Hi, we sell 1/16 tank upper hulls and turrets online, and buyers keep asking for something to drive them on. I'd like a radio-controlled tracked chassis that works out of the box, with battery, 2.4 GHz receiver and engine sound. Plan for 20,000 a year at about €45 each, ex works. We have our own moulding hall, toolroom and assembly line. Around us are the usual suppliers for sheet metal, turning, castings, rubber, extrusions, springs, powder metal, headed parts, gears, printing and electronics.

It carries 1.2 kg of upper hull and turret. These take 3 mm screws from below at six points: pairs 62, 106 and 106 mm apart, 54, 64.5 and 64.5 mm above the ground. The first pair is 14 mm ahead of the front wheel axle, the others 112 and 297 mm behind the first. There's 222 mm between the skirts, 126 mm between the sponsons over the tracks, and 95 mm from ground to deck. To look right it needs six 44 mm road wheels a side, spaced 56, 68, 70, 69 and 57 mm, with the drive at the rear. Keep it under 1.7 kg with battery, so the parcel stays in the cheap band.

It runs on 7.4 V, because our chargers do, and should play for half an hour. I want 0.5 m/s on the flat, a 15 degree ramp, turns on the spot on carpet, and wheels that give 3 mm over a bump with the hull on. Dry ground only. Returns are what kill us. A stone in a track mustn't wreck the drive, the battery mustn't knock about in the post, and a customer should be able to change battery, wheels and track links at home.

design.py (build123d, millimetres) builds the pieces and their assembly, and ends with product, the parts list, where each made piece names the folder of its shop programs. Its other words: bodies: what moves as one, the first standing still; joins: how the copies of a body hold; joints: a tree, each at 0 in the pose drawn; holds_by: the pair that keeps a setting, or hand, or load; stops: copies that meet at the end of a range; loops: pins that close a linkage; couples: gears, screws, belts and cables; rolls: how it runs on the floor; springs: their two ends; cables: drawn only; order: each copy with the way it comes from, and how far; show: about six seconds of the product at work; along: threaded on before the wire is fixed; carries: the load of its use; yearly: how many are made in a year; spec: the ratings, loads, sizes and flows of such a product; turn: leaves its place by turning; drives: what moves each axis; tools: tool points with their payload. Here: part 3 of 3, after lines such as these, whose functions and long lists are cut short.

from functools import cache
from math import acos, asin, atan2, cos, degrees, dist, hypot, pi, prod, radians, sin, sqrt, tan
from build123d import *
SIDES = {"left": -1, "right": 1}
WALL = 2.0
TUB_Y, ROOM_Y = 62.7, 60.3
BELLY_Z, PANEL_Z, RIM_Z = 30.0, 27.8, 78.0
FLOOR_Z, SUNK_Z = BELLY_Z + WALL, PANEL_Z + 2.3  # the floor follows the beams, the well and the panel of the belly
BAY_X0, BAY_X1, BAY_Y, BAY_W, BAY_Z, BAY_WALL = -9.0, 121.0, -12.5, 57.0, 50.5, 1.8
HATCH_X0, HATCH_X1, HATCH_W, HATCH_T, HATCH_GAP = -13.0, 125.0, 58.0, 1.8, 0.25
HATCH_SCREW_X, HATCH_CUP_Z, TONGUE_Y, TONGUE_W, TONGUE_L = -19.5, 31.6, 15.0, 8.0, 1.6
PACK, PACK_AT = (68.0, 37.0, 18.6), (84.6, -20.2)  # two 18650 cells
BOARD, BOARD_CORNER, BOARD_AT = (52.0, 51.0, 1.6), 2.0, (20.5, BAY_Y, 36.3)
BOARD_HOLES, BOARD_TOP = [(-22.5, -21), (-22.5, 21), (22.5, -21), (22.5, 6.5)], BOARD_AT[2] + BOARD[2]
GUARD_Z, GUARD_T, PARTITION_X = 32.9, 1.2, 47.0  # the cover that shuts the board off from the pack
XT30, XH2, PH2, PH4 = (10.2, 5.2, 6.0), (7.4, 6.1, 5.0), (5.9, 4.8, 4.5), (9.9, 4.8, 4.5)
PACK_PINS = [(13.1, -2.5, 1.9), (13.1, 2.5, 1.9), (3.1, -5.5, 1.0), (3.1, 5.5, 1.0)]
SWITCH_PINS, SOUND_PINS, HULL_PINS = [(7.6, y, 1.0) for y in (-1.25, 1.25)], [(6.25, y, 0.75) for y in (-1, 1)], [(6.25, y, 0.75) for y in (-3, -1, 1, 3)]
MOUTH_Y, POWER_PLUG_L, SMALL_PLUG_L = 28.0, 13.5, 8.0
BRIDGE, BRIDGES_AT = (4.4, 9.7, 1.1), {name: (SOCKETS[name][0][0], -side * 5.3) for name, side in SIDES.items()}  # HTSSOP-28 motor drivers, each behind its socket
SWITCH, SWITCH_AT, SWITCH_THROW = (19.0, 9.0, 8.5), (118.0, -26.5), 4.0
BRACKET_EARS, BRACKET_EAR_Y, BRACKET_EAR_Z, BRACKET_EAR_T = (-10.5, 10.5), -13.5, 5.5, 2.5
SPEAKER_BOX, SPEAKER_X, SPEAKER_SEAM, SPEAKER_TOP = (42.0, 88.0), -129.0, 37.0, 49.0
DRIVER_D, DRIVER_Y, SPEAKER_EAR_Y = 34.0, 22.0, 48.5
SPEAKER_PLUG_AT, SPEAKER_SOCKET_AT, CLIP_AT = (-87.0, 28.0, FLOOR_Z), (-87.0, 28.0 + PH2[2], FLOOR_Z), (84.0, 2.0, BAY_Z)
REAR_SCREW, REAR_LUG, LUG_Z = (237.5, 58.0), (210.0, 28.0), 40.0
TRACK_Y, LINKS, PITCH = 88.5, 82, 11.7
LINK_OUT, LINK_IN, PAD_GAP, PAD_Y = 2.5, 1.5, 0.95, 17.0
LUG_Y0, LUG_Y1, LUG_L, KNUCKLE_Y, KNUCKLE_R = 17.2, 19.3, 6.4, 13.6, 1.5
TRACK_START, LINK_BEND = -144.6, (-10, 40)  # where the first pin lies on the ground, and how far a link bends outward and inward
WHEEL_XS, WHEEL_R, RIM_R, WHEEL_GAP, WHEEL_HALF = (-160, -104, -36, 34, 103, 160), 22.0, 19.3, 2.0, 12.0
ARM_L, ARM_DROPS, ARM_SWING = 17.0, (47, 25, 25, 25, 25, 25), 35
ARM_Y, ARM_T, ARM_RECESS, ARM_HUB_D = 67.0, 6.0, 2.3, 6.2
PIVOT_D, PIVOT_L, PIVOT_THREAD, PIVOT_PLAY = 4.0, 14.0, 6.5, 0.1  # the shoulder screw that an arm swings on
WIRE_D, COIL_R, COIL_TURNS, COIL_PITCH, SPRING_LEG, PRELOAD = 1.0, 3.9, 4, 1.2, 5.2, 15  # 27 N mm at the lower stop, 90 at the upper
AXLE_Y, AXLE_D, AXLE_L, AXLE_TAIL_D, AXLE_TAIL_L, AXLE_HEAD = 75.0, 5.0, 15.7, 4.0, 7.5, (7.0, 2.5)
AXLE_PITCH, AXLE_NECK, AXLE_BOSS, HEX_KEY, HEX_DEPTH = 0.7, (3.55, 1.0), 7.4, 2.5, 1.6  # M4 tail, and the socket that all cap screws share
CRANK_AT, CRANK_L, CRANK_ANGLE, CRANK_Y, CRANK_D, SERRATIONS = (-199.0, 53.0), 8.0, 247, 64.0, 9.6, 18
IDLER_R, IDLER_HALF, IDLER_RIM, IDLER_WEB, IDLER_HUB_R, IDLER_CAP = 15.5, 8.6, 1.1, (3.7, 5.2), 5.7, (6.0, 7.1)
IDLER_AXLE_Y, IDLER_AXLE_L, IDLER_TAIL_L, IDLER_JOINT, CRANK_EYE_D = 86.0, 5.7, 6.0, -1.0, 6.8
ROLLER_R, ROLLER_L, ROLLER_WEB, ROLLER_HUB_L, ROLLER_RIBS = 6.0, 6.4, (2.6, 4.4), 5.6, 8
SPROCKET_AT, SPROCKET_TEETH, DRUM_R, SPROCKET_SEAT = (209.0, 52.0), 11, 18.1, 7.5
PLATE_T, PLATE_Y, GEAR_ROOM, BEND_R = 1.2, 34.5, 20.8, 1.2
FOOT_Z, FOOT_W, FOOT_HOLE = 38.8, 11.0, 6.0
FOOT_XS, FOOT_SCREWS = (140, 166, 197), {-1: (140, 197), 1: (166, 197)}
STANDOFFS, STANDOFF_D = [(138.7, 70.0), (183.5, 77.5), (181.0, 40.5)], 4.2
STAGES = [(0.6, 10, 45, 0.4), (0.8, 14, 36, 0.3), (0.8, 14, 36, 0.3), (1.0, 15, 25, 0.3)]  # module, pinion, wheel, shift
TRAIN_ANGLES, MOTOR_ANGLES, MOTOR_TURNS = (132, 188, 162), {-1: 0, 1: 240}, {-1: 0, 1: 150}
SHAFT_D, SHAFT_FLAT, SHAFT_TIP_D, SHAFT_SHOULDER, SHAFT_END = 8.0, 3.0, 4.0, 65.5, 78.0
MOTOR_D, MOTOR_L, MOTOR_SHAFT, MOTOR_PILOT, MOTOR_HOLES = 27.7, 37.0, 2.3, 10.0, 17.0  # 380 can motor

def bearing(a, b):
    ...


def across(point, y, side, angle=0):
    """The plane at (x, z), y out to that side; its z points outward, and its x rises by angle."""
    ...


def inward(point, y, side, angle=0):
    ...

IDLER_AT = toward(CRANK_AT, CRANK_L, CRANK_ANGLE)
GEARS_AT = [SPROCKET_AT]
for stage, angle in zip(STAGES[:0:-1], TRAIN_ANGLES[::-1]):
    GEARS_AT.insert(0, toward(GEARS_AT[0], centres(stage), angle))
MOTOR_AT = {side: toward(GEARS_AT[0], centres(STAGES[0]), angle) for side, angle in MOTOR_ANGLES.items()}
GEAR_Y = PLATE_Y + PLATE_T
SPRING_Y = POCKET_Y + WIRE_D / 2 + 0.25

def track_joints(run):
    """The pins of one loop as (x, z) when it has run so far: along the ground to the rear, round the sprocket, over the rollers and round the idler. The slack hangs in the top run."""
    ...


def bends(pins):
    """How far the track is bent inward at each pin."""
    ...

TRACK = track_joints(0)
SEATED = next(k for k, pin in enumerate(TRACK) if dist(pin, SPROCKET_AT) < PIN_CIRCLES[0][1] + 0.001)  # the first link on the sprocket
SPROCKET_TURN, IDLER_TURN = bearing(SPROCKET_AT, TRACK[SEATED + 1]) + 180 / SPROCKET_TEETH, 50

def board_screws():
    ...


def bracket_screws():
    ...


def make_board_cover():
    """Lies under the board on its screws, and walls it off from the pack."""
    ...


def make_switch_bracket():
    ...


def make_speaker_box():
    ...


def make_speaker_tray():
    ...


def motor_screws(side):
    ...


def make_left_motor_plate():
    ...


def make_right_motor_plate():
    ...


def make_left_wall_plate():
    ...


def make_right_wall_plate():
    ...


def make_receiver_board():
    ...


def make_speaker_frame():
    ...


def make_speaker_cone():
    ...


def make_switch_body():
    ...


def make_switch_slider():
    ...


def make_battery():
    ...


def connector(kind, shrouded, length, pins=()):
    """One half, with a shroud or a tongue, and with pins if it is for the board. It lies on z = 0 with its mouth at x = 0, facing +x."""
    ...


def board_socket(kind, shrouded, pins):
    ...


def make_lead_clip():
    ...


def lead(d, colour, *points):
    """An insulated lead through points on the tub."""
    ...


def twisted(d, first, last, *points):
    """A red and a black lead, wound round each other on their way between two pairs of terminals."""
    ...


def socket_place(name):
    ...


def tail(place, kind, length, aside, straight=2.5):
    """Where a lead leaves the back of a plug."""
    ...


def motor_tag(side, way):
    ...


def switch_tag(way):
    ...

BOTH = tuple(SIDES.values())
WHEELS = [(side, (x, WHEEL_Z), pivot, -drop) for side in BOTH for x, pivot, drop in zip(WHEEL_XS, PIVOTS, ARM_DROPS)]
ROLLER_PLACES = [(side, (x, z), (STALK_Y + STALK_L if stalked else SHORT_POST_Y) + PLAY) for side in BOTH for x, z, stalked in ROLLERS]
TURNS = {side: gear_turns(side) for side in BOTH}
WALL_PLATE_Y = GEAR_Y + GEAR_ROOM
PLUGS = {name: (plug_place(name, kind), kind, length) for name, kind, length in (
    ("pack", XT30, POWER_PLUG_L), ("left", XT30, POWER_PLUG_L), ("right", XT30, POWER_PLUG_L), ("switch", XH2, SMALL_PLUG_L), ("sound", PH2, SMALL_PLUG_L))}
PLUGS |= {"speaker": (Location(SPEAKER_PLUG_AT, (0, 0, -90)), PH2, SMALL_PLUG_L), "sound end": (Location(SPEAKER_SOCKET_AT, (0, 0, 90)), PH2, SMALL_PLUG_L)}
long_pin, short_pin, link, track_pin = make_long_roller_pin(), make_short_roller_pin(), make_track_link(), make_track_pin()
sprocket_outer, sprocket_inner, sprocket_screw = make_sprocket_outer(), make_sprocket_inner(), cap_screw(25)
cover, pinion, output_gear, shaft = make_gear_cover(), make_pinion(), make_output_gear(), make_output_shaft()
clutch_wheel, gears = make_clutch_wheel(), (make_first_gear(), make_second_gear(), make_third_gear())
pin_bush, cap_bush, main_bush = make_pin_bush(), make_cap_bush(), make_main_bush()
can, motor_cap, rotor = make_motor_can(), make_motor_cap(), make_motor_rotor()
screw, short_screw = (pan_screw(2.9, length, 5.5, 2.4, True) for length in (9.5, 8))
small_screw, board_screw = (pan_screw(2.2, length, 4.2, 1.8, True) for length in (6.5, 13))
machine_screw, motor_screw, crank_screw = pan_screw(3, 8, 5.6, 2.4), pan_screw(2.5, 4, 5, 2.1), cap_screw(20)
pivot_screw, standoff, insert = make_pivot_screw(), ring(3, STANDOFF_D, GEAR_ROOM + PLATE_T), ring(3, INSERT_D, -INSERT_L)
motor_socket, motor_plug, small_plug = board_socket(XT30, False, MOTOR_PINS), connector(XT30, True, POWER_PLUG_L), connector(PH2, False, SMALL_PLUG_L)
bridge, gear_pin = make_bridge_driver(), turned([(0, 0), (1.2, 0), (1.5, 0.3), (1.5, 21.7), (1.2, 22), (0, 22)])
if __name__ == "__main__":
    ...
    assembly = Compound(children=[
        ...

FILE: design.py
        *[across(SPROCKET_AT, TRACK_Y + SPROCKET_SEAT, side).location * sprocket_screw for side in BOTH],  # Sprocket screw
        *[Location((a[0], side * TRACK_Y, a[1]), (0, -bearing(a, b), 0)) * link for side in BOTH for a, b in zip(TRACK, TRACK[1:] + TRACK[:1])],  # Track link
        *[across(at, TRACK_Y + LUG_Y1, side).location * track_pin for side in BOTH for at in TRACK],  # Track pin
        Location((0, -PLATE_Y, 0), (90, 0, 0)) * make_left_motor_plate(),  # Left motor plate-1

        Location((0, GEAR_Y, 0), (90, 0, 0)) * make_right_motor_plate(),  # Right motor plate-1
        Location((0, -WALL_PLATE_Y, 0), (90, 0, 0)) * make_left_wall_plate(),  # Left wall plate-1
        Location((0, WALL_PLATE_Y + PLATE_T, 0), (90, 0, 0)) * make_right_wall_plate(),  # Right wall plate-1
        *[Location((0, side * (GEAR_Y + GEAR_ROOM / 2), 0), (90, 0, 0)) * cover for side in BOTH],  # Gear cover
        *[across(at, -y, -1).location * standoff for y in (-PLATE_Y, WALL_PLATE_Y + PLATE_T) for at in STANDOFFS],  # Standoff
        *[across(at, -y, -1).location * machine_screw for y in (-WALL_PLATE_Y - PLATE_T, PLATE_Y) for at in STANDOFFS],  # Plate screw
        *[across(at, GEAR_Y, side).location * pin_bush for side in BOTH for at in GEARS_AT[:3]],  # Pin bush
        *[inward(at, WALL_PLATE_Y, side) * pin_bush for side in BOTH for at in GEARS_AT[:3]],  # Pin bush
        *[across(SPROCKET_AT, GEAR_Y, side).location * cap_bush for side in BOTH],  # Cap bush
        *[inward(SPROCKET_AT, WALL_PLATE_Y, side) * main_bush for side in BOTH],  # Main bush
        *[across(at, GEAR_Y + GEAR_ROOM / 2 - 11, side).location * gear_pin for side in BOTH for at in GEARS_AT[:3]],  # Gear pin
        *[across(GEARS_AT[0], GEAR_Y, side, TURNS[side][1]).location * gears[0] for side in BOTH],  # First gear
        *[across(GEARS_AT[0], GEAR_Y, side, TURNS[side][1]).location * clutch_wheel for side in BOTH],  # Clutch wheel
        *[across(GEARS_AT[1], GEAR_Y, side, TURNS[side][2]).location * gears[1] for side in BOTH],  # Second gear
        *[across(GEARS_AT[2], GEAR_Y, side, TURNS[side][3]).location * gears[2] for side in BOTH],  # Third gear
        *[across(SPROCKET_AT, GEAR_Y, side, SPROCKET_TURN).location * output_gear for side in BOTH],  # Output gear
        *[across(SPROCKET_AT, GEAR_Y, side, SPROCKET_TURN).location * shaft for side in BOTH],  # Output shaft
        *[across(MOTOR_AT[side], GEAR_Y, side, TURNS[side][0]).location * pinion for side in BOTH],  # Pinion
        *[across(MOTOR_AT[side], PLATE_Y, side, MOTOR_TURNS[side]).location * can for side in BOTH],  # Motor can
        *[across(MOTOR_AT[side], PLATE_Y, side, MOTOR_TURNS[side]).location * motor_cap for side in BOTH],  # Motor end cap
        *[across(MOTOR_AT[side], PLATE_Y, side).location * rotor for side in BOTH],  # Motor rotor
        *[across(at, GEAR_Y, side).location * motor_screw for side in BOTH for at in motor_screws(side)],  # Motor screw
        *[Location((x, side * (PLATE_Y - FOOT_HOLE), FOOT_Z + PLATE_T)) * short_screw for side in BOTH for x in FOOT_SCREWS[side]],  # Floor screw
        *[Location((REAR_LUG[0], side * REAR_LUG[1], LUG_Z + WALL)) * screw for side in BOTH],  # Lug screw
        *[Location((SPEAKER_X, side * SPEAKER_EAR_Y, SPEAKER_SEAM + WALL)) * small_screw for side in BOTH],  # Speaker screw
        *[across(REAR_SCREW, TUB_Y - 0.8, side).location * small_screw for side in BOTH],  # Rear plate screw
        Location((SPEAKER_X, 0, SPEAKER_SEAM)) * make_speaker_box(),  # Speaker box-1
        Location((SPEAKER_X, 0, SPEAKER_SEAM)) * make_speaker_tray(),  # Speaker tray-1
        Location((SPEAKER_X, DRIVER_Y, SPEAKER_TOP - WALL)) * make_speaker_frame(),  # Speaker frame-1
        Location((SPEAKER_X, DRIVER_Y, SPEAKER_TOP - WALL)) * make_speaker_cone(),  # Speaker cone-1
        PLUGS["speaker"][0] * small_plug,  # Speaker plug-1
        PLUGS["sound end"][0] * connector(PH2, True, SMALL_PLUG_L),  # Speaker socket-1
        Location((*SWITCH_AT, BAY_Z)) * make_switch_body(),  # Switch body-1
        Location((SWITCH_AT[0] - SWITCH_THROW / 2, SWITCH_AT[1], BAY_Z)) * make_switch_slider(),  # Switch slider-1
        Location((*SWITCH_AT, BAY_Z)) * make_switch_bracket(),  # Switch bracket-1
        *[Location((x, y, BAY_Z + BRACKET_EAR_Z + BRACKET_EAR_T)) * screw for x, y in bracket_screws()],  # Bracket screw
        Location(CLIP_AT) * make_lead_clip(),  # Lead clip-1
        Location(BOARD_AT) * make_receiver_board(),  # Receiver board-1
        *[Location((BOARD_AT[0] + x, BOARD_AT[1] + y, BOARD_TOP)) * bridge for x, y in BRIDGES_AT.values()],  # Bridge driver
        socket_place("pack") * board_socket(XT30, True, PACK_PINS),  # Pack socket-1
        *[socket_place(name) * motor_socket for name in SIDES],  # Motor socket
        socket_place("switch") * board_socket(XH2, True, SWITCH_PINS),  # Switch socket-1
        socket_place("sound") * board_socket(PH2, True, SOUND_PINS),  # Sound socket-1
        socket_place("hull") * board_socket(PH4, True, HULL_PINS),  # Hull socket-1
        *[PLUGS[name][0] * motor_plug for name in SIDES],  # Motor plug
        PLUGS["switch"][0] * connector(XH2, False, SMALL_PLUG_L),  # Switch plug-1
        PLUGS["sound"][0] * small_plug,  # Sound plug-1
        Location() * make_board_cover(),  # Board cover-1
        *[Location((x, y, GUARD_Z), (180, 0, 0)) * board_screw for x, y in board_screws()],  # Board screw
        Location((*PACK_AT, PANEL_Z + HATCH_T + PACK[2] / 2)) * make_battery(),  # Battery-1
        PLUGS["pack"][0] * connector(XT30, False, POWER_PLUG_L),  # Battery connector-1
        Location((HATCH_SCREW_X, BAY_Y, HATCH_CUP_Z), (180, 0, 0)) * insert,  # Hatch insert-1
        Location((HATCH_SCREW_X, BAY_Y, PANEL_Z + 2.4), (180, 0, 0)) * machine_screw,  # Hatch screw-1
    ])


def copies(piece, first, last=None):
    return [f"{piece}-{k}" for k in range(first, (last or first) + 1)]


def made(folder, material, finish):
    return {"folder": folder, "material": material, "finish": finish}


def housing(name, colour, grams):
    return {"bought": name, "finish": colour + " plastic", "material": "PA6", "grams": grams}


def put(names, way, travel):
    return {"put": [names] if isinstance(names, str) else names, "from": way, "travel": travel}


def hinge(name, on, at, y, side, **more):
    """A cross axis: positive turns a wheel as in driving forward, and lifts an arm."""
    return {"name": name, "type": "hinge", "on": on, "moves": name, "at": [at[0], side * y, at[1]], "axis": [0, -1, 0], **more}


UP, DOWN = [0, 0, 1], [0, 0, -1]
GEAR_NAMES = ("First gear", "Second gear", "Third gear")
RATIO = prod(wheel / pinion for _, pinion, wheel, _ in STAGES)
bodies, joints, joins, stops, couples, springs, drives = {"tub": []}, [], [], [], [], [], []
gearboxes, running_gear, loops = {}, [], []
HINGES = [(k, k, 1) for k in range(SEATED + 1, LINKS)] + [(k, k - 1, -1) for k in range(SEATED, 0, -1)]  # each pin, the link that swings on it, and the way from the sprocket
STEP, STEPS = PITCH / 4, 14
for n, (name, side) in enumerate(SIDES.items(), 1):
    out, back_in = [0, side, 0], [0, -side, 0]
    of = lambda piece, each=1, skip=0: copies(piece, skip + (n - 1) * each + 1, skip + n * each)
    one = lambda piece: f"{piece}-{n}"

    # Gearbox
    motor_plate, wall_plate = f"{name.title()} motor plate-1", f"{name.title()} wall plate-1"
    shafts = [f"{name} rotor", *(f"{name} {gear.lower()}" for gear in GEAR_NAMES), f"{name} sprocket"]
    wheels = [one("Pinion"), *map(one, GEAR_NAMES), one("Output gear")]
    bodies |= {shaft_name: [wheel] for shaft_name, wheel in zip(shafts, wheels)}
    bodies[shafts[0]] += [one("Motor rotor")]
    bodies[shafts[1]] += [one("Clutch wheel")]
    meshes = [[one("Pinion"), one("Clutch wheel")], *(wheels[k:k + 2] for k in (1, 2, 3))]
    bodies[shafts[-1]] += map(one, ("Output shaft", "Sprocket inner half", "Sprocket outer half", "Sprocket screw"))
    joints += [hinge(shaft_name, "tub", at, GEAR_Y + GEAR_ROOM / 2 * (at != MOTOR_AT[side]), side) for shaft_name, at in zip(shafts, [MOTOR_AT[side], *GEARS_AT])]
    couples += [{"follows": shafts[k], "drive": shafts[k + 1], "ratio": -STAGES[k][2] / STAGES[k][1], "between": meshes[k]} for k in (3, 2, 1, 0)]
    # The peak is what the motor gives at the 4.5 A to which its driver chops the current; the clutch takes the rotor's momentum when a track is blocked
    drives.append({"joint": shafts[-1], "by": [one("Motor can"), one("Motor rotor")], "rated": 0.3, "peak": 0.56, "speed": round(16000 * 6 / RATIO)})
    joins += [[bush_name, motor_plate, "press"] for bush_name in of("Pin bush", 3) + [one("Cap bush")]]
    joins += [[bush_name, wall_plate, "press"] for bush_name in of("Pin bush", 3, 6) + [one("Main bush")]]
    joins += [[pin, bush_name, "press"] for pin, bush_name in zip(2 * of("Gear pin", 3), of("Pin bush", 3) + of("Pin bush", 3, 6))]
    joins += [[post, motor_plate if side < 0 else wall_plate, "press"] for post in of("Standoff", 3)]  # self-clinching
    joins += [[one(a), one(b), "press"] for a, b in (("Pinion", "Motor rotor"), ("Output gear", "Output shaft"))]
    joins += [[bolt, thread, "glue"] for bolt, thread in ((one("Sprocket screw"), one("Output shaft")), *zip(of("Plate screw", 3), of("Standoff", 3)),
                                                          *zip(of("Motor screw", 2), 2 * [one("Motor can")]))]  # thread locker
    clinch = [put(of("Standoff", 3), [0, 1, 0], 25)]
    gearboxes[side] = [
        {"group": f"{name} motor", "steps": [{"put": [one("Motor can"), one("Motor end cap"), one("Motor rotor")]}, put(one("Pinion"), out, 8)]},
        {"group": f"{name} clutch", "steps": [{"put": [one("Clutch wheel")]}, put(one("First gear"), out, 6)]},
        {"group": f"{name} output", "steps": [{"put": [one("Output shaft")]}, put(one("Output gear"), back_in, 25)]},
        {"group": f"{name} wall plate", "steps": [{"put": [wall_plate]}, put(of("Pin bush", 3, 6) + [one("Main bush")], back_in, 6), *clinch * (side > 0)]},
        {"group": f"{name} gearbox", "steps": [
            {"put": [motor_plate]}, put(of("Pin bush", 3) + [one("Cap bush")], out, 6), *clinch * (side < 0), put(f"@{name} motor", back_in, 12), put(of("Motor screw", 2), out, 10),
            put(of("Gear pin", 3), out, 8), put(f"@{name} clutch", out, 25), *(put(one(gear), out, 25) for gear in GEAR_NAMES[1:]), put(f"@{name} output", out, 25), put(one("Gear cover"), out, 25),
            put(f"@{name} wall plate", out, 30), put(of("Plate screw", 3), [0, -1, 0], 10)]},
        {"put": [f"@{name} gearbox"], "path": [[0, -side * (SHAFT_END - ROOM_Y + 0.3), 0], [0, 0, 70]]},
        put(of("Floor screw", 2), UP, 10)]

    # Suspension and road wheels
    for k, (_, at, pivot, angle) in enumerate(WHEELS[6 * n - 6:6 * n], 1):
        arm_name, wheel_name, i = f"{name} arm {k}", f"{name} wheel {k}", 6 * n - 6 + k
        bodies[arm_name] = [f"Swing arm-{i}", f"Axle-{i}"]
        bodies[wheel_name] = [f"Wheel dish-{i}", f"Wheel back-{i}", f"Tyre-{i}", f"Tyre-{i + 12}"]
        joints += [hinge(arm_name, "tub", pivot, ARM_Y + ARM_T / 2, side, range=[0, ARM_SWING]), hinge(wheel_name, arm_name, at, TRACK_Y - 5, side)]
        stops += [{"joint": arm_name, "at": end, "between": [f"Swing arm-{i}", "Tub-1"]} for end in (0, ARM_SWING)]
        joins.append([f"Wheel back-{i}", f"Wheel dish-{i}", "press"])
        joins += [[f"Tyre-{i}", f"Wheel dish-{i}", "press"], [f"Tyre-{i + 12}", f"Wheel back-{i}", "press"]]  # stretched on by hand, and drawn with their free bore
        tips = [list(across(pivot, SPRING_Y, side, angle).from_local_coords((way * SPRING_LEG, side * COIL_R, (way > 0) * COIL_TURNS * COIL_PITCH + way * 0.2))) for way in (-1, 1)]
        springs.append({"copy": f"{name.title()} spring-{k}", "from": ["tub", tips[0]], "to": [arm_name, tips[1]]})
        # The spring goes onto the arm's hub first. Pushed straight on, its inner leg rides down the housing's ramp and is wound up
        running_gear += [{"group": arm_name, "steps": [{"put": [f"Swing arm-{i}"]}, put(f"{name.title()} spring-{k}", back_in, 10)]}, put("@" + arm_name, out, 12), put(f"Pivot screw-{i}", out, 30)]
        running_gear += [{"group": wheel_name, "steps": [{"put": [f"Wheel dish-{i}"]}, put(f"Wheel back-{i}", back_in, 15), put(f"Tyre-{i}", out, 12), put(f"Tyre-{i + 12}", back_in, 12)]}, put("@" + wheel_name, out, 10)]
    running_gear.append(put(of("Axle", 6), out, 30))

    # Idler, rollers and sprocket
    # With its screw loosened the crank turns in steps of 20 degrees, and takes up 12 mm of worn track; here it stands fixed as set for a new one
    bodies[f"{name} idler"] = [one("Idler outer half"), one("Idler inner half")]
    joins.append([one("Idler inner half"), one("Idler outer half"), "glue"])  # ABS solvent cement, on seat and shoulder
    joints.append(hinge(f"{name} idler", "tub", IDLER_AT, IDLER_AXLE_Y + IDLER_AXLE_L / 2, side))
    for k, (roller_name, (_, at, y)) in enumerate(zip(of("Return roller", 3), ROLLER_PLACES[3 * n - 3:]), 1):
        bodies[f"{name} roller {k}"] = [roller_name]
        joints.append(hinge(f"{name} roller {k}", "tub", at, y + ROLLER_HUB_L / 2, side))
    roller_pins = [one("Short roller pin"), *of("Long roller pin", 2)]
    joins += [[pin, "Tub-1", "press"] for pin in roller_pins] + [[stalk_name, "Tub-1", "glue"] for stalk_name in of("Roller stalk", 2)]
    running_gear += [put(one("Crank insert"), out, 15), put(one("Idler crank"), out, 10), put(one("Crank screw"), out, 32),
                     put(one("Idler inner half"), out, 12), put(one("Idler axle"), out, 20), put(one("Idler outer half"), out, 15),
                     put(of("Roller stalk", 2), out, 10), put(of("Return roller", 3), out, 10), put(roller_pins, out, 45),
                     put(one("Sprocket inner half"), out, 20), put(one("Sprocket outer half"), out, 15), put(one("Sprocket screw"), out, 35)]

    # Track
    chain = [f"{name} link {k}" for k in range(1, LINKS + 1)]
    bodies |= {body: [link_name, pin] for body, link_name, pin in zip(chain, of("Track link", LINKS), of("Track pin", LINKS))}
    joints.append(hinge(chain[SEATED], "tub", SPROCKET_AT, TRACK_Y, side, range=[0, 120], limp=True))
    for pin, link, way in HINGES:
        joints.append(hinge(chain[link], chain[link - way], TRACK[pin], TRACK_Y, side, axis=[0, -way, 0], range=[end - bends(TRACK)[pin] for end in LINK_BEND], limp=True))
    loops.append({"between": [chain[-1], chain[0]], "at": [TRACK[0][0], side * TRACK_Y, LINK_OUT], "axis": [0, -1, 0]})
    joins += [[pin, link_name, "press"] for pin, link_name in zip(of("Track pin", LINKS), of("Track link", LINKS))]
    # The links are pinned into an open length in a flat jig, which backs them up; that is laid round the wheels, and the first pin closes it
    first_link, *laid = [put(link_name, [sin(radians(bearing(a, b))), 0, -cos(radians(bearing(a, b)))], 8) for link_name, a, b in zip(of("Track link", LINKS), TRACK, TRACK[1:] + TRACK[:1])]
    closing_pin, *pins = of("Track pin", LINKS)
    running_gear += [{"group": f"{name} track", "steps": [{"put": first_link["put"]}, *laid, put(pins, out, 42)]}, {"put": [f"@{name} track"], "in_place": "wound"}, put(closing_pin, out, 42)]


def driven(*runs):
    """How sprockets, links, idlers, rollers and road wheels stand when the left and the right track have run so many mm."""
    turns = {"roll": sum(runs) / 2}
    for name, run in zip(SIDES, runs):
        pins = track_joints(run)
        bent = [now - drawn for now, drawn in zip(bends(pins), bends(TRACK))]
        turns |= dict.fromkeys((f"{name} sprocket", f"{name} link {SEATED + 1}"), bearing(SPROCKET_AT, pins[SEATED]) - bearing(SPROCKET_AT, TRACK[SEATED]))
        turns |= {f"{name} link {link + 1}": bent[pin] for pin, link, _ in HINGES} | {f"{name} idler": degrees(run / IDLER_R)}
        turns |= {f"{name} roller {k}": degrees(run / ROLLER_R) for k in range(1, 4)} | {f"{name} wheel {k}": degrees(run / WHEEL_R) for k in range(2, 7)}
    return {joint: round(value, 4) for joint, value in turns.items()}


def drive(*places):
    return [{"move": driven(*(STEP * (a + (b - a) * k // count) for a, b in zip(start, end))), "seconds": 0.08, "steady": True}
            for start, end in zip(places, places[1:]) for count in [abs(end[0] - start[0])] for k in range(1, count + 1)]


def sprung(lifted):
    return {f"{name} arm {k}": ARM_SWING * (k in lifted) for name in SIDES for k in range(1, 7)}


MIDWAY = (STEPS // 2, STEPS // 2)
GREEN, BLACK, GREY = "#6b8f5e plastic", "#2a2a28 plastic", "#a9abad plastic"
MOTOR = "380 brushed DC motor 7.4 V 22 W 16000 rpm, short shaft, with 100 nF suppressor and thermal cut-out"
POWER_D, SIGNAL_D = 2.0, 1.4  # 18 and 24 AWG
AXLE_SEAT = {"male": False, "d": AXLE_TAIL_D, "pitch": AXLE_PITCH}
PAYLOAD = 1.2
MATED = {"Battery connector-1": "Pack socket-1", "Motor plug-1": "Motor socket-1", "Motor plug-2": "Motor socket-2", "Switch plug-1": "Switch socket-1", "Sound plug-1": "Sound socket-1"}
ON_BOARD = [*MATED.values(), "Hull socket-1", *copies("Bridge driver", 1, 2)]
SPEAKER, SLIDE_SWITCH = "loudspeaker 36 mm 8 ohm 2 W", "slide switch 10 A 30 V DC"
product = {
    "name": "RC tank tracked chassis, 1/16",
    "yearly": 20000,
    "pieces": {
        "Tub": made("tub", "ABS", GREEN),
        "Rear plate": made("rear_plate", "ABS", GREEN),
        "Battery hatch": made("hatch", "ABS", GREEN),
        "Dozer strut": made("strut", "ABS", GREEN),
        "Tow hook": made("tow_hook", "ABS", GREEN),
        "Switch bracket": made("switch_bracket", "ABS", GREEN),
        "Board cover": made("board_cover", "ABS", GREEN),
        "Speaker box": made("speaker_box", "ABS", BLACK),
        "Speaker tray": made("speaker_tray", "ABS", BLACK),
        "Swing arm": made("swing_arm", "PA6-GF30", "#6d7072 plastic") | {"threads": [AXLE_SEAT | {"from": [ARM_L, 0, AXLE_Y - ARM_Y], "to": [ARM_L, 0, 0]}]},
        "Left spring": made("left_spring", "spring steel", "steel"),
        "Right spring": made("right_spring", "spring steel", "steel"),
        "Wheel dish": made("wheel_dish", "ABS", GREEN),
        "Wheel back": made("wheel_back", "ABS", "black plastic"),
        "Tyre": made("tyre", "TPE", "black rubber"),
        "Axle": made("axle", "bolt steel 23MnB4", "blackened steel") | {"threads": [AXLE_SEAT | {"male": True, "from": [0, 0, -AXLE_NECK[1]], "to": [0, 0, -AXLE_TAIL_L]}]},
        "Idler crank": made("idler_crank", "zinc", "zinc") | {"threads": [AXLE_SEAT | {"from": [CRANK_L, 0, IDLER_AXLE_Y - CRANK_Y], "to": [CRANK_L, 0, IDLER_AXLE_Y - CRANK_Y - IDLER_TAIL_L]}]},
        "Idler axle": made("idler_axle", "bolt steel 23MnB4", "blackened steel") | {"threads": [AXLE_SEAT | {"male": True, "from": [0, 0, -AXLE_NECK[1]], "to": [0, 0, -IDLER_TAIL_L]}]},
        "Idler outer half": made("idler_outer", "ABS", GREEN),
        "Idler inner half": made("idler_inner", "ABS", GREEN),
        "Return roller": made("roller", "acetal (POM)", BLACK),
        "Roller stalk": made("roller_stalk", "ABS", BLACK),
        "Short roller pin": made("short_roller_pin", "bolt steel 23MnB4", "blackened steel"),
        "Long roller pin": made("long_roller_pin", "bolt steel 23MnB4", "blackened steel"),
        "Sprocket inner half": made("sprocket_inner", "ABS", GREEN),
        "Sprocket outer half": made("sprocket_outer", "ABS", GREEN),
        "Track link": made("track_link", "acetal (POM)", "#3a3935 plastic"),
        "Track pin": made("track_pin", "stainless steel 304", "stainless steel"),
        "Left motor plate": made("left_motor_plate", "galvanised steel DX51D", "zinc steel"),
        "Right motor plate": made("right_motor_plate", "galvanised steel DX51D", "zinc steel"),
        "Left wall plate": made("left_wall_plate", "galvanised steel DX51D", "zinc steel"),
        "Right wall plate": made("right_wall_plate", "galvanised steel DX51D", "zinc steel"),
        "Gear cover": made("gear_cover", "ABS", GREY),
        "Pin bush": made("pin_bush", "acetal (POM)", "white plastic"),
        "Cap bush": made("cap_bush", "acetal (POM)", "white plastic"),
        "Main bush": made("main_bush", "sintered bronze", "bronze"),
        "Clutch wheel": made("clutch_wheel", "PA6", "#eee8cd plastic"),
        "First gear": made("first_gear", "acetal (POM)", "white plastic"),
        "Second gear": made("second_gear", "PA6", "#eee8cd plastic"),
        "Third gear": made("third_gear", "acetal (POM)", "white plastic"),
        "Output gear": made("output_gear", "sintered steel", "steel"),
        "Output shaft": made("output_shaft", "free-cutting steel 11SMnPb30", "steel"),
        "Pinion": made("pinion", "brass C360", "brass"),
        "Receiver board": made("receiver_board", "FR4", "green"),
        "Motor can": {"bought": MOTOR, "finish": "zinc steel", "material": "steel", "grams": 42,
                      "threads": [{"male": False, "d": 2.5, "pitch": 0.45, "from": [way * MOTOR_HOLES / 2, 0, 0], "to": [way * MOTOR_HOLES / 2, 0, -3.5]} for way in (-1, 1)]},
        "Motor end cap": {"bought": MOTOR, "finish": "#ddd3b8 plastic", "material": "PA6", "grams": 5},
        "Motor rotor": {"bought": MOTOR, "finish": "blackened steel", "material": "steel", "grams": 25},
        "Speaker frame": {"bought": SPEAKER, "finish": "black rubber", "material": "steel", "grams": 19},
        "Speaker cone": {"bought": SPEAKER, "finish": "#e8e8ec plastic", "material": "aluminium", "grams": 1},
        "Switch body": {"bought": SLIDE_SWITCH, "finish": "zinc steel", "material": "steel", "grams": 3},
        "Switch slider": {"bought": SLIDE_SWITCH, "finish": "black plastic", "material": "PA6", "grams": 0.3},
        "Battery": {"bought": "lithium-ion battery pack 2S 7.4 V 3500 mAh 3C with protection and thermistor", "finish": "blue plastic", "material": "PVC", "grams": 102},
        "Speaker plug": housing("JST PHR-2 plug, 2 pins at 2.0 mm, 2 A", "white", 0.2),
        "Speaker socket": housing("in-line socket for JST PH, 2 pins at 2.0 mm, 2 A", "white", 0.3),
        "Sound plug": housing("JST PHR-2 plug, 2 pins at 2.0 mm, 2 A", "white", 0.2),
        "Sound socket": housing("JST S2B-PH-K socket, 2 A", "white", 0.2),
        "Hull socket": housing("JST S4B-PH-K socket, 2 A", "white", 0.4),
        "Switch plug": housing("JST XHP-2 plug, 2 pins at 2.5 mm, 3 A", "white", 0.3),
        "Switch socket": housing("JST S2B-XH-A-1 socket, 3 A", "white", 0.4),
        "Motor plug": housing("XT30U-M plug, 15 A, 30 A peak", "yellow", 0.9),
        "Motor socket": housing("XT30PW-F socket, 15 A, 30 A peak", "yellow", 1.4),
        "Battery connector": housing("XT30U-F plug, 15 A, 30 A peak", "yellow", 0.9),
        "Pack socket": housing("XT30PW-M socket, 15 A, 30 A peak", "yellow", 1.4),
        "Bridge driver": {"bought": "DRV8245HQPWP H-bridge chip, HTSSOP-28, 35 V 32 A", "finish": "black plastic", "material": "PA6", "grams": 0.12},
        "Lead clip": {"bought": "self-adhesive cable clip", "finish": "white plastic", "material": "PA6", "grams": 0.3},
        "Gear pin": {"bought": "ISO2338 3x22"},
        "Standoff": {"bought": "STANDOFF M3x22"},
        "Plate screw": {"bought": "ISO7045 M3x8"},
        "Motor screw": {"bought": "ISO7045 M2.5x4"},
        "Sprocket screw": {"bought": "ISO4762 M3x25"},
        "Pivot screw": {"bought": "washer-head shoulder screw for plastics, shoulder 4 x 14, thread 3 x 6.5", "finish": "zinc steel", "material": "steel", "grams": 2.1,
                        "threads": [{"male": True, "d": 3, "pitch": -1.27, "from": [0, 0, -PIVOT_L], "to": [0, 0, -PIVOT_L - PIVOT_THREAD]}]},
        "Bracket screw": {"bought": "TAPPING 2.9x9.5"},
        "Hatch insert": {"bought": "INSERT M3x6"},
        "Hatch screw": {"bought": "ISO7045 M3x8"},
        "Floor screw": {"bought": "TAPPING 2.9x8"},
        "Lug screw": {"bought": "TAPPING 2.9x9.5"},
        "Speaker screw": {"bought": "TAPPING 2.2x6.5"},
        "Crank screw": {"bought": "ISO4762 M3x20"},
        "Crank insert": {"bought": "INSERT M3x6"},
        "Rear plate screw": {"bought": "TAPPING 2.2x6.5", "finish": "blackened steel"},
        "Board screw": {"bought": "TAPPING 2.2x13"},
    },
    "bodies": bodies | {"switch": ["Switch slider-1"]},
    "joins": joins + [*([name, "Tub-1", "glue"] for name in copies("Dozer strut", 1, 4) + ["Lead clip-1"]), *([name, "Rear plate-1", "glue"] for name in copies("Tow hook", 1, 2)),
                      *([name, "Tub-1", "press"] for name in ["Hatch insert-1", *copies("Crank insert", 1, 2)]),  # set with heat
                      *([name, "Receiver board-1", "solder"] for name in ON_BOARD), *([plug, socket, "press"] for plug, socket in MATED.items()),
                      ["Speaker frame-1", "Speaker box-1", "glue"], ["Speaker tray-1", "Speaker box-1", "glue"], ["Speaker plug-1", "Speaker socket-1", "press"]],
    "joints": joints + [{"name": "switch", "type": "slide", "on": "tub", "moves": "switch", "at": [*SWITCH_AT, BAY_Z + SWITCH[2] - 2], "axis": [1, 0, 0], "range": [0, SWITCH_THROW],
                         "holds_by": ["Switch slider-1", "Switch body-1"]}],
    "stops": stops + [{"joint": "switch", "at": end, "between": ["Switch slider-1", "Switch body-1"]} for end in (0, SWITCH_THROW)],
    "loops": loops,
    "couples": couples,
    "springs": springs,
    "drives": drives,
    # Pack, 7.4 V, 3.5 Ah, 10.5 A, with its own protection: XT30 plug, 15 A fuse and a MOSFET that the main switch opens, then the motor rail. The switch is the only stop and cuts both drives.
    # Motor rail, 7.4 V, 6 A running and 10.5 A at most: a DRV8245 bridge for each motor (3 A running), with dead time, braking and a thermal trip of its own, which chops
    # the current at 4.5 A without any firmware. Each motor has a thermal cut-out, and 18 AWG leads that end in an XT30 plug.
    # The upper hull takes up to 1 A at the four-pin socket, behind a resettable fuse of 1.5 A, and a serial line there brings it the commands for turret, gun and lamps.
    # Logic rail, 3.3 V, 0.5 A, from a step-down converter on the motor rail: the 2.4 GHz receiver, which reads both motor currents and opens the bridges at a stall or when
    # the signal is lost, and the speaker's amplifier. The receiver's firmware is not among these programs
    # The speaker's plug sits in the socket on the red sound lead. There is no holding brake, encoder or sensor.
    "cables": [
        *(lead(POWER_D, colour, (x, -1.7, 39), (x, 1, 39), (x - 6, y, 38), (90, y, 36), (70, y, 39), *tail(*PLUGS["pack"], aside)[::-1]) for colour, x, y, aside in (("black", 110, 3.5, 2.5), ("red", 114, 8, -2.5))),
        lead(SIGNAL_D, "red", *tail(*PLUGS["switch"], 1.25), (20, -47.5, 44), (30, -44, 45.5), (42, -44, 45), (60, -45.5, 42), (98, -49.5, 44), (110, -50, 49), (115, -44, 52.6), switch_tag(-1)),
        lead(SIGNAL_D, "red", *tail(*PLUGS["switch"], -1.25), (18.5, -49.5, 44), (30, -46, 45.5), (42, -46, 44), (60, -47, 40), (98, -51, 41), (112, -51, 45), (119.5, -45, 51.5), switch_tag(1)),
        lead(POWER_D, "red", *tail(*PLUGS["right"], 2.5), (31, -54.5, 46), (27, -50, 52), (25, -42, 53), (27.5, -35.5, 53), (36, -34, 55), (47, -32, 54), (62, -15, 53), (75, 6, 53), (84, 18, 52.5), (100, 25, 51),
             (118, 20, 49), (127, 4, 48), (133, -9, 51), (138, -13, 58), (139.5, -8.5, 61.3), motor_tag(1, 1)),
        lead(POWER_D, "black", *tail(*PLUGS["right"], -2.5), (26, -54.5, 46), (23, -50, 51.5), (22, -41, 52.5), (25, -32, 52.5), (34, -27, 55), (50, -19, 52.5), (68, -7, 52), (78, 8, 51.8), (86, 16.5, 52), (102, 22, 52),
             (118, 16, 52), (126, 0, 44), (135, -12, 41), (150, -15, 44), (157, -10.5, 50), motor_tag(1, -1)),
        lead(POWER_D, "red", *tail(*PLUGS["left"], -2.5), (24, 31, 42), (32, 28, 43.5), (38, 21, 43.5), (47, 19.5, 43), (66, 22, 45), (84, 25, 47.5), (106, 24, 44), (124, 17, 38), (145, 14, 35.5), (164, 14, 38),
             (170, 14, 52), (166, 14, 65), (163, 9.5, 70), motor_tag(-1, -1)),
        lead(POWER_D, "red", *tail(*PLUGS["left"], 2.5), (29, 28, 40), (34, 23, 39.5), (40, 19, 39.5), (48, 18.5, 39.5), (66, 20, 42), (84, 22, 45), (106, 20.5, 42), (124, 13, 36), (145, 10, 35), (170, 11, 36),
             (182, 13, 48), (184, 14, 63), (184, 9.5, 70), motor_tag(-1, 1)),
        lead(SIGNAL_D, "red", *tail(*PLUGS["sound"], 1), (1, -50.5, 43), (-12, -48.5, 46), (-25, -38, 45), (-44, -22, 44), (-64, -7, 43), (-79, 5, 40), (-85, 14, 36.5), *tail(*PLUGS["sound end"], -1)[::-1]),
        lead(SIGNAL_D, "red", *tail(*PLUGS["sound"], -1), (-1, -48, 41.5), (-14, -46, 43.5), (-29, -39, 43), (-46, -24.5, 43), (-66, -9.5, 42.5), (-81, 3, 39.5), (-87.5, 13, 36.5), *tail(*PLUGS["sound end"], 1)[::-1]),
        *twisted(0.9, [[(x, 30, 38.5), (x, 43, 38.5)] for x in (-138, -136.5)], [tail(*PLUGS["speaker"], aside)[0] for aside in (-1, 1)],
                 (-137, 48, 40), (-136.5, 51, 47), (-130, 51, 53), (-116, 48, 52), (-101, 48, 44), (-90, 46, 36), (-87, 41, 34.4))],
    "order": [
        {"put": ["Tub-1"]}, put("Hatch insert-1", DOWN, 12), put(copies("Dozer strut", 1, 4), DOWN, 10), *gearboxes[1], *gearboxes[-1],
        {"group": "rear plate", "steps": [{"put": ["Rear plate-1"]}, put(copies("Tow hook", 1, 2), [1, 0, 0], 8)]}, put("@rear plate", [1, 0, 0], 45),
        put(copies("Lug screw", 1, 2), UP, 12), put("Rear plate screw-1", [0, -1, 0], 10), put("Rear plate screw-2", [0, 1, 0], 10),
        *running_gear,
        {"group": "speaker", "steps": [{"put": ["Speaker box-1"]}, put(["Speaker frame-1", "Speaker cone-1"], DOWN, 20), put("Speaker tray-1", DOWN, 10)]},
        put("@speaker", UP, 55), put(copies("Speaker screw", 1, 2), UP, 15),
        put(["Switch body-1", "Switch slider-1"], UP, 35), put("Switch bracket-1", UP, 35), put(copies("Bracket screw", 1, 2), UP, 15),
        {"group": "receiver", "steps": [{"put": ["Receiver board-1"]}, put(ON_BOARD, UP, 8)]},
        put("@receiver", DOWN, 22), put("Board cover-1", DOWN, 25), put(copies("Board screw", 1, 4), DOWN, 18),
        {"put": ["Motor plug-1"], "path": [[0, 7, 0], [0, 0, 45]]}, {"put": ["Motor plug-2", "Switch plug-1", "Sound plug-1"], "path": [[0, -7.5, 0], [0, 0, 45]]},
        put("Lead clip-1", UP, 55),
        {"group": "sound lead", "steps": [{"put": ["Speaker socket-1"]}, put("Speaker plug-1", [0, 1, 0], 8)]}, put("@sound lead", UP, 55),
        {"put": ["Battery connector-1"], "path": [[10, 0, 0], [0, 0, -20]]}, put("Battery-1", DOWN, 25),
        {"put": ["Battery hatch-1"], "turn": {"at": [HATCH_X1, BAY_Y, FLOOR_Z], "axis": [0, -1, 0], "angle": 5}, "path": [[-1.8, 0, 0], [0, 0, -20]]}, put("Hatch screw-1", DOWN, 15)],
    "rolls": {"along": [-1, 0, 0], "wheels": [["left wheel 1", "Tyre-1"], ["right wheel 1", "Tyre-7"]]},  # the tracks lie on the floor, and all twelve wheels roll on them
    "tools": [{"on": "Tub-1", "at": [0, 0, RIM_Z], "payload_kg": PAYLOAD}],  # upper hull and turret, which stand on the six hull posts
    "carries": [{"on": ["Tub-1"], "newtons": round(PAYLOAD * 9.81)}],
    "spec": {"grams": 1580, "volts": 7.4, "run_hours": 0.5},
    "show": [{"move": {"switch": SWITCH_THROW}, "seconds": 0.4},
             *drive((0, 0), (STEPS, STEPS), MIDWAY, (STEPS, 0), (0, STEPS), MIDWAY),
             *({"move": sprung(lifted), "seconds": 0.4} for lifted in ((1, 2), (3, 4), (5, 6), ())),
             *drive(MIDWAY, (0, 0))],
}
